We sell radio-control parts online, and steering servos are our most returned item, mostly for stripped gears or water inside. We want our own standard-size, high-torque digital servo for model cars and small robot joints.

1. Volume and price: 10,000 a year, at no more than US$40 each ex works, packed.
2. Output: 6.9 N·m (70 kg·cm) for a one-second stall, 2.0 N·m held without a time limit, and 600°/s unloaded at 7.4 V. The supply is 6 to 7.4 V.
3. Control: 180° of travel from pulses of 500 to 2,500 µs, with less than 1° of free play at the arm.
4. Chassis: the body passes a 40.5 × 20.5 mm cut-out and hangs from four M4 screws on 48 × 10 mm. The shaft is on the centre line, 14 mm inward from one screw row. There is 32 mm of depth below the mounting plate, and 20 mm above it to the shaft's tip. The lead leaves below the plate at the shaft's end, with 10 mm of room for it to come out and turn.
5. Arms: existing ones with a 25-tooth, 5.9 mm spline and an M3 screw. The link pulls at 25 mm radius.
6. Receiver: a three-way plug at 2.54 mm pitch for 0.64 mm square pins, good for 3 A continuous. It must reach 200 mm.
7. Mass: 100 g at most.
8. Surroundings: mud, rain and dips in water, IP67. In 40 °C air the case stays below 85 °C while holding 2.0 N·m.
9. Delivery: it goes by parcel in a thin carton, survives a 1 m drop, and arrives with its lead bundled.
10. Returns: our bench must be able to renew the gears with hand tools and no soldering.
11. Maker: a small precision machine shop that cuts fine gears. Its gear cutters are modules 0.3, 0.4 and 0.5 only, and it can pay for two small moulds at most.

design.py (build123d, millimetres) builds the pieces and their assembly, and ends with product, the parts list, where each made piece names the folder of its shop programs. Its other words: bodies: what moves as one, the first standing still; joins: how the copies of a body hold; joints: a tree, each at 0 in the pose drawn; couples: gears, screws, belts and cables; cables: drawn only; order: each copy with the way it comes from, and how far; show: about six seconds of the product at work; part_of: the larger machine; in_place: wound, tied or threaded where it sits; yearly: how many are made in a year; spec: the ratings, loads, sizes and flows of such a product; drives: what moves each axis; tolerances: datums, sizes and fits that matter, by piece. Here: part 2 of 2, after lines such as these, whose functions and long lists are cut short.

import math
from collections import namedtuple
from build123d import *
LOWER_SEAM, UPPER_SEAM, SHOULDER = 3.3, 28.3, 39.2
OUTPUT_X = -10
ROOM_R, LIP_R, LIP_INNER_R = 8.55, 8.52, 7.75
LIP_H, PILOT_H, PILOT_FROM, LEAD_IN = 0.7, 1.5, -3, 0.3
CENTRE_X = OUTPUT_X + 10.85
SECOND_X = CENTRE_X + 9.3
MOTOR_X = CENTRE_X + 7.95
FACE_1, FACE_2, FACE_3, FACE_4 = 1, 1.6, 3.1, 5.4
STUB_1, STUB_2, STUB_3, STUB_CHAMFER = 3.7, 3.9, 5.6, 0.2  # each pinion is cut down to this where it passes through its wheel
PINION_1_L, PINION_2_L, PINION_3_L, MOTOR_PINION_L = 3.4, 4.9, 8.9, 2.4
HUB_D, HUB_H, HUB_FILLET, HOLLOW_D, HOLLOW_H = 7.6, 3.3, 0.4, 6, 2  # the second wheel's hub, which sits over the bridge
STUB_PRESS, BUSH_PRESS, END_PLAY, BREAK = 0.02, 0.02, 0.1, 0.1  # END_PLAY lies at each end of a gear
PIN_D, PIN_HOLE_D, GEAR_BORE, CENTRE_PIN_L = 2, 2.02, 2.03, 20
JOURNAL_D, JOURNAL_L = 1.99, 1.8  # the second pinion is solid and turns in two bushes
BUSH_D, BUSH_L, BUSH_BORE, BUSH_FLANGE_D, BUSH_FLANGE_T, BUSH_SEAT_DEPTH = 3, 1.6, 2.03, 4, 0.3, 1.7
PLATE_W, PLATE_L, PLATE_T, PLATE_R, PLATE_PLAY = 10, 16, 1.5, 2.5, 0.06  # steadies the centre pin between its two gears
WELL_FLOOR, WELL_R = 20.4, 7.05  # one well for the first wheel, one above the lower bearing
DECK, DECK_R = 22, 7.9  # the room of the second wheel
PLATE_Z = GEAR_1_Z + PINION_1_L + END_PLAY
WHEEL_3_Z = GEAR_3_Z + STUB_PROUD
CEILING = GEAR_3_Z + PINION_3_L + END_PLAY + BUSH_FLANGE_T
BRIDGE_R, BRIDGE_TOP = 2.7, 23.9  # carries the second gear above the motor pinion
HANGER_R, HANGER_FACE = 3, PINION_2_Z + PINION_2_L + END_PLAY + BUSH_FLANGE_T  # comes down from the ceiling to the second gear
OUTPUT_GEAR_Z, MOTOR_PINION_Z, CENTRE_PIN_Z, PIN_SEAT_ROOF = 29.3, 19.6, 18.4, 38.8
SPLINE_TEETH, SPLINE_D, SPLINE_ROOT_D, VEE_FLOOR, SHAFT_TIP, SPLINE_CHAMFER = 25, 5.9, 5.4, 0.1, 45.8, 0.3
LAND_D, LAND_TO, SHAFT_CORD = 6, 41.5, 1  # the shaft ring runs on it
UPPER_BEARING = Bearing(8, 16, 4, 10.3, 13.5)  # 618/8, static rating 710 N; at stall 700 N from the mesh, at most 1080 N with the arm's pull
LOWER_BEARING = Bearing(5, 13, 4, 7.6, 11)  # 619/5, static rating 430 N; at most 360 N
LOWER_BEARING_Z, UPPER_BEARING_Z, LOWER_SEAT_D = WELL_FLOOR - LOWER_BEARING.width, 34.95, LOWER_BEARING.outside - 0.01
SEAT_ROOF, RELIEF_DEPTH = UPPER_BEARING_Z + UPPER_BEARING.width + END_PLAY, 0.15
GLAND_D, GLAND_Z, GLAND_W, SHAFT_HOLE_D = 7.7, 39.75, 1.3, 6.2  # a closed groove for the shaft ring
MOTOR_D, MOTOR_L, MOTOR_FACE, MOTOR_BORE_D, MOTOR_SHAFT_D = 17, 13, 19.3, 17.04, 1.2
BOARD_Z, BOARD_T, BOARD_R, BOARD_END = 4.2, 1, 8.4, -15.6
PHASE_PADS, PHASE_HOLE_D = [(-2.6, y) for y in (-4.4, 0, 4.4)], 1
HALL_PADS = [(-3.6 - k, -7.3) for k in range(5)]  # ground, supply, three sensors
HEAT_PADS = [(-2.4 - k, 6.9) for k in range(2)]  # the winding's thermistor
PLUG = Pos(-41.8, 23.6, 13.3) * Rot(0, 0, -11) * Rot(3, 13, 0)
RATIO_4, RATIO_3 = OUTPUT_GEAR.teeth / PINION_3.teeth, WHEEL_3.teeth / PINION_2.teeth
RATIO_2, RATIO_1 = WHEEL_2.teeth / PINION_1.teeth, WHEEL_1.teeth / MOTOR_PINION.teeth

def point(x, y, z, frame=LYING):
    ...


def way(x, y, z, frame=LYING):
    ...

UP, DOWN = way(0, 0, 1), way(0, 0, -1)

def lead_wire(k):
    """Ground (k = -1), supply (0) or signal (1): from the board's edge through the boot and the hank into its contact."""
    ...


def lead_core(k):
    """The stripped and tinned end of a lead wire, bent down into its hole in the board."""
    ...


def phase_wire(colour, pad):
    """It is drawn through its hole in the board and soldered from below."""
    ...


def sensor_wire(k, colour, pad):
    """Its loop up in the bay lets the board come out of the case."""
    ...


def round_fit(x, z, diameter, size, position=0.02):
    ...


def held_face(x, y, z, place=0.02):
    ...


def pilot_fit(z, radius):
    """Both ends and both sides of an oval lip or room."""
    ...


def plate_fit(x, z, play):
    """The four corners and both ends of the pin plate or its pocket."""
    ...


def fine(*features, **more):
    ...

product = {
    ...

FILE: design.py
    "joins": [
        *[[f"{gear} gear pinion-1", f"{gear} gear wheel-1", "press"] for gear in ("First", "Second", "Third")],
        ["Motor pinion-1", "Motor rotor-1", "glue"],
        ["Magnet carrier-1", "Output shaft-1", "glue"],
        ["Encoder magnet-1", "Magnet carrier-1", "glue"],
        ["Lower bearing outer ring-1", "Middle case-1", "press"],  # the other three rings are push fits, so that the top case and the shaft lift off
        ["Pin bush-1", "Middle case-1", "press"],
        *[[f"Pin bush-{k}", "Top case-1", "press"] for k in (2, 3)],
        ["Centre pin-1", "Middle case-1", "press"],  # a dowel's light drive fit, drawn size to size
        *[[f"Plug contact-{k}", "Plug housing-1", "snap"] for k in (1, 2, 3)],
    ],
    "joints": [  # the output's range is the controller's: it has no stop
        {"name": "output", "type": "hinge", "on": "case", "moves": "output", "at": point(OUTPUT_X, 0, OUTPUT_GEAR_Z), "axis": UP, "range": [-90, 90]},
        {"name": "third gear", "type": "hinge", "on": "case", "moves": "third gear", "at": point(CENTRE_X, 0, WHEEL_3_Z), "axis": UP},
        {"name": "second gear", "type": "hinge", "on": "case", "moves": "second gear", "at": point(SECOND_X, 0, WHEEL_3_Z), "axis": UP},
        {"name": "first gear", "type": "hinge", "on": "case", "moves": "first gear", "at": point(CENTRE_X, 0, DECK), "axis": UP},
        {"name": "rotor", "type": "hinge", "on": "case", "moves": "rotor", "at": point(MOTOR_X, 0, MOTOR_FACE), "axis": UP},
    ],
    "couples": [
        {"follows": "third gear", "drive": "output", "ratio": -RATIO_4, "between": ["Third gear pinion-1", "Output shaft-1"]},
        {"follows": "second gear", "drive": "third gear", "ratio": -RATIO_3, "between": ["Second gear pinion-1", "Third gear wheel-1"]},
        {"follows": "first gear", "drive": "second gear", "ratio": -RATIO_2, "between": ["First gear pinion-1", "Second gear wheel-1"]},
        {"follows": "rotor", "drive": "first gear", "ratio": -RATIO_1, "between": ["Motor pinion-1", "First gear wheel-1"]},
    ],
    # Peak: 33.75 mN m x 307 x 0.68 = 7 N m; its 15 A need 4.6 V, drops included. Speed: 31,400 rpm / 307 = 613 degrees a second before friction
    # Rated: holding 2 N m takes 2.9 A in the winding, which is 2.1 W and warms the case by about 37 K
    "drives": [{"joint": "output", "by": ["Motor stator-1", "Motor rotor-1"], "rated": 2.0, "peak": 6.9, "speed": 600, "brake": False}],
    # Rails and signals
    #   VBAT, 6 to 7.4 V from the receiver or battery: plug, 22 AWG lead, J1, three half bridges. The bridges chop it, so it gives
    #     0.5 A running free or holding the rated load, up to 4 A while it moves that load, and 9 A for the one second that U1 allows a stall; U1 keeps it to 3 A r.m.s.
    #   +3V3, 30 mA from regulator U3: controller U1, angle chip U2, shunt amplifier U4, the motor's Hall sensors
    #   Motor phases U, V, W, limited to 15 A by U1 and the shunt: half bridges Q1 to Q6, pads J2, three 22 AWG leads
    #   Hall sensors: inputs of U1, pads J3, five leads (ground, +3V3, three signals)
    #   Winding thermistor: pads J4, two leads; it shares an input of U1 with the switches' thermistor, and the hotter one lowers the limit
    #   Output encoder: the magnet over U2 on the board itself, no cable. The output has no stop, so its centre is wherever U2 reads mid-scale
    #   Command, 500 to 2500 us: the lead's signal wire, J1, a timer input of U1, which is programmed before the board goes in
    #   No brake, fan or stop button: an emergency stop cuts VBAT outside
    "cables": [
        *[lead_wire(k) for k in (-1, 0, 1)],  # one flat ribbon, split at both ends and crimped in the contacts
        *[lead_core(k) for k in (-1, 0, 1)],
        *[phase_wire(colour, pad) for colour, pad in zip(("yellow", "green", "blue"), PHASE_PADS)],
        *[sensor_wire(k, colour, HALL_PADS[k]) for k, colour in enumerate(("black", "red", "blue", "green", "yellow"))],
        *[sensor_wire(k, "white", pad) for k, pad in enumerate(HEAT_PADS)],
    ],
    "order": [
        {"put": ["Middle case-1"]},
        {"put": ["Lower bearing outer ring-1", "Lower bearing inner ring-1"], "from": UP, "travel": 18},
        {"put": ["Pin bush-1"], "from": UP, "travel": 15},
        {"put": ["Centre pin-1"], "from": UP, "travel": 20},
        {"group": "motor", "steps": [{"put": ["Motor stator-1", "Motor rotor-1"]}, {"put": ["Motor pinion-1"], "from": UP, "travel": 8}]},
        {"put": ["@motor"], "from": DOWN, "travel": 30},
        {"put": [f"Motor screw, thread lock-{k}" for k in (1, 2)], "from": UP, "travel": 20},
        {"put": ["Thrust shim-1"], "from": UP, "travel": 20},  # teeth, pin, bushes, bearings and rings go in greased
        {"group": "first gear", "steps": [{"put": ["First gear wheel-1"]}, {"put": ["First gear pinion-1"], "from": UP, "travel": 6}]},
        {"put": ["@first gear"], "from": UP, "travel": 20},
        {"group": "second gear", "steps": [{"put": ["Second gear wheel-1"]}, {"put": ["Second gear pinion-1"], "from": UP, "travel": 6}]},
        {"put": ["@second gear"], "from": UP, "travel": 18},
        {"put": ["Pin plate-1"], "from": UP, "travel": 16},
        {"group": "third gear", "steps": [{"put": ["Third gear wheel-1"]}, {"put": ["Third gear pinion-1"], "from": UP, "travel": 6}]},
        {"put": ["@third gear"], "from": UP, "travel": 16},
        {"group": "output", "steps": [{"put": ["Output shaft-1"]}, {"put": ["Magnet carrier-1"], "from": DOWN, "travel": 8}, {"put": ["Encoder magnet-1"], "from": DOWN, "travel": 6}]},
        {"put": ["@output"], "from": UP, "travel": 36},
        {"put": ["Case seal-2"], "from": UP, "travel": 20},
        {"put": ["Upper bearing outer ring-1", "Upper bearing inner ring-1"], "from": UP, "travel": 14},
        {"group": "top", "steps": [{"put": ["Top case-1"]}, {"put": ["Pin bush-2", "Pin bush-3"], "from": DOWN, "travel": 16}, {"put": ["Shaft seal-1"], "from": DOWN, "travel": 16}]},
        {"put": ["@top"], "from": UP, "travel": 22},
        {"put": ["Control board-1"], "from": DOWN, "travel": 12},  # the sensor wires and the lead, with the boot on it, are soldered first
        {"put": [f"Board screw, thread lock-{k}" for k in (1, 2)], "from": DOWN, "travel": 10},
        {"put": ["Cable boot-1"], "from": DOWN, "travel": 10},
        {"group": "cover", "steps": [{"put": ["Bottom cover-1"]}, {"put": ["Thermal pad-1"], "from": UP, "travel": 8}, {"put": ["Case seal-1"], "from": UP, "travel": 8}]},
        {"put": ["@cover"], "from": DOWN, "travel": 10},
        {"put": [f"Case screw, thread lock-{k}" for k in (1, 2, 3, 4)], "from": DOWN, "travel": 36},
        {"group": "plug", "steps": [{"put": ["Plug housing-1"]}, {"put": [f"Plug contact-{k}" for k in (1, 2, 3)], "from": way(0, -1, 0, PLUG), "travel": 16}]},
        {"put": ["@plug"], "from": [0, 0, 1], "travel": 15},
        {"put": ["Twist tie-1"], "in_place": "wound"},
    ],
    "show": [{"move": {"output": 90}, "seconds": 1.2}, {"move": {"output": -90}, "seconds": 2}, {"move": {"output": 45}, "seconds": 1.6}, {"move": {"output": 0}, "seconds": 1.2}],
    # Each wheel is hobbed on an arbor through its broached hole, each pinion on its bore or journals. Each case has its gears' seats, their floors
    # and its pilot cut in one set-up. The held faces leave each gear 0.1 to 0.3 of end play and the output 0.04 to 0.2;
    # the plate floats, so the first gear has the third's play as well
    "tolerances": {
        **{f"{gear} gear wheel": fine(round_fit(0, z, stub - STUB_PRESS, [-0.013, 0.013]))
           for gear, stub, z in (("First", STUB_1, FACE_1 / 2), ("Second", STUB_2, (HOLLOW_H + HUB_H) / 2), ("Third", STUB_3, FACE_3 / 2))},
        **{f"{gear} gear pinion": fine(round_fit(0, 0.6, stub, "js6"), round_fit(0, length / 2, GEAR_BORE, [0, 0.017]), held_face(1.3, 0, 0), held_face(1.3, 0, length))
           for gear, stub, length in (("First", STUB_1, PINION_1_L), ("Third", STUB_3, PINION_3_L))},
        "Second gear pinion": fine(round_fit(0, 0.6, STUB_2, "js6"), *[round_fit(0, z, JOURNAL_D, "h6") for z in (-JOURNAL_L / 2, PINION_2_L + JOURNAL_L / 2)],
                                   held_face(1.3, 0, 0), held_face(1.3, 0, PINION_2_L)),
        "Pin bush": fine(round_fit(0, -BUSH_L / 2, BUSH_D + BUSH_PRESS, "h6"), round_fit(0, -BUSH_L / 2, BUSH_BORE, "H7"), held_face(1.8, 0, 0), held_face(1.8, 0, BUSH_FLANGE_T)),
        "Pin plate": fine(round_fit(0, PLATE_T / 2, PIN_HOLE_D, "H7"), *plate_fit(0, PLATE_T / 2, 0), held_face(3, 0, 0), held_face(3, 0, PLATE_T)),
        "Output shaft": fine(round_fit(0, LOWER_BEARING_Z + 2, LOWER_BEARING.bore, "h5"), round_fit(0, UPPER_BEARING_Z + 2, UPPER_BEARING.bore, "h5"),
                             round_fit(0, GLAND_Z, LAND_D, "h7"), held_face(2.7, 0, WELL_FLOOR), held_face(4.4, 0, UPPER_BEARING_Z)),
        "Middle case": fine(round_fit(OUTPUT_X, LOWER_BEARING_Z + 2, LOWER_SEAT_D, "JS6"), round_fit(CENTRE_X, CENTRE_PIN_Z + 1, PIN_D, "H7"),
                            round_fit(SECOND_X, BRIDGE_TOP - 1, BUSH_D, "H7"), round_fit(MOTOR_X, MOTOR_FACE - 3, MOTOR_BORE_D, "H7", 0.04),
                            *pilot_fit(UPPER_SEAM + 0.4, LIP_R), *pilot_fit(BOARD_Z, ROOM_R), *plate_fit(CENTRE_X, PLATE_Z + 1, PLATE_PLAY),
                            held_face(CENTRE_X, 7.6, PLATE_Z), held_face(CENTRE_X, 3, WELL_FLOOR), held_face(SECOND_X + 2, 0, BRIDGE_TOP), held_face(OUTPUT_X, 6, LOWER_BEARING_Z),
                            datums=[[0, 9.6, UPPER_SEAM], [OUTPUT_X, LOWER_SEAT_D / 2, LOWER_BEARING_Z + 2], [5, LIP_R, UPPER_SEAM + 0.4]]),
        "Top case": fine(round_fit(OUTPUT_X, UPPER_BEARING_Z + 2, UPPER_BEARING.outside, "H7"), round_fit(OUTPUT_X, GLAND_Z + GLAND_W / 2, GLAND_D, "H9", 0.04),
                         round_fit(CENTRE_X, CEILING + 1, BUSH_D, "H7"), round_fit(SECOND_X, HANGER_FACE + 1, BUSH_D, "H7"),
                         *pilot_fit(UPPER_SEAM + 1, ROOM_R), held_face(CENTRE_X, 3, CEILING), held_face(SECOND_X + 2.5, 0, HANGER_FACE), held_face(OUTPUT_X, 7.5, SEAT_ROOF),
                         datums=[[0, 9.6, UPPER_SEAM], [OUTPUT_X, UPPER_BEARING.outside / 2, UPPER_BEARING_Z + 2], [5, ROOM_R, UPPER_SEAM + 1]]),
        "Bottom cover": fine(*pilot_fit(LOWER_SEAM + LIP_H / 2, LIP_R)),
    },
    "spec": {"grams": 97, "volts": 7.4, "watts": 67, "ip": 67, "use": "vehicle, outdoor, wet",  # watts and load for the second of a stall
             "mates": [["Output shaft-1", "M3"]],
             "loads": [{"joint": "output", "newton_metres": 6.9},
                       {"on": "Output shaft-1", "newtons": 275, "way": way(0, 1, 0), "at": point(OUTPUT_X, 0, SHAFT_TIP - 2)}]},  # the side pull of a 25 mm arm
}
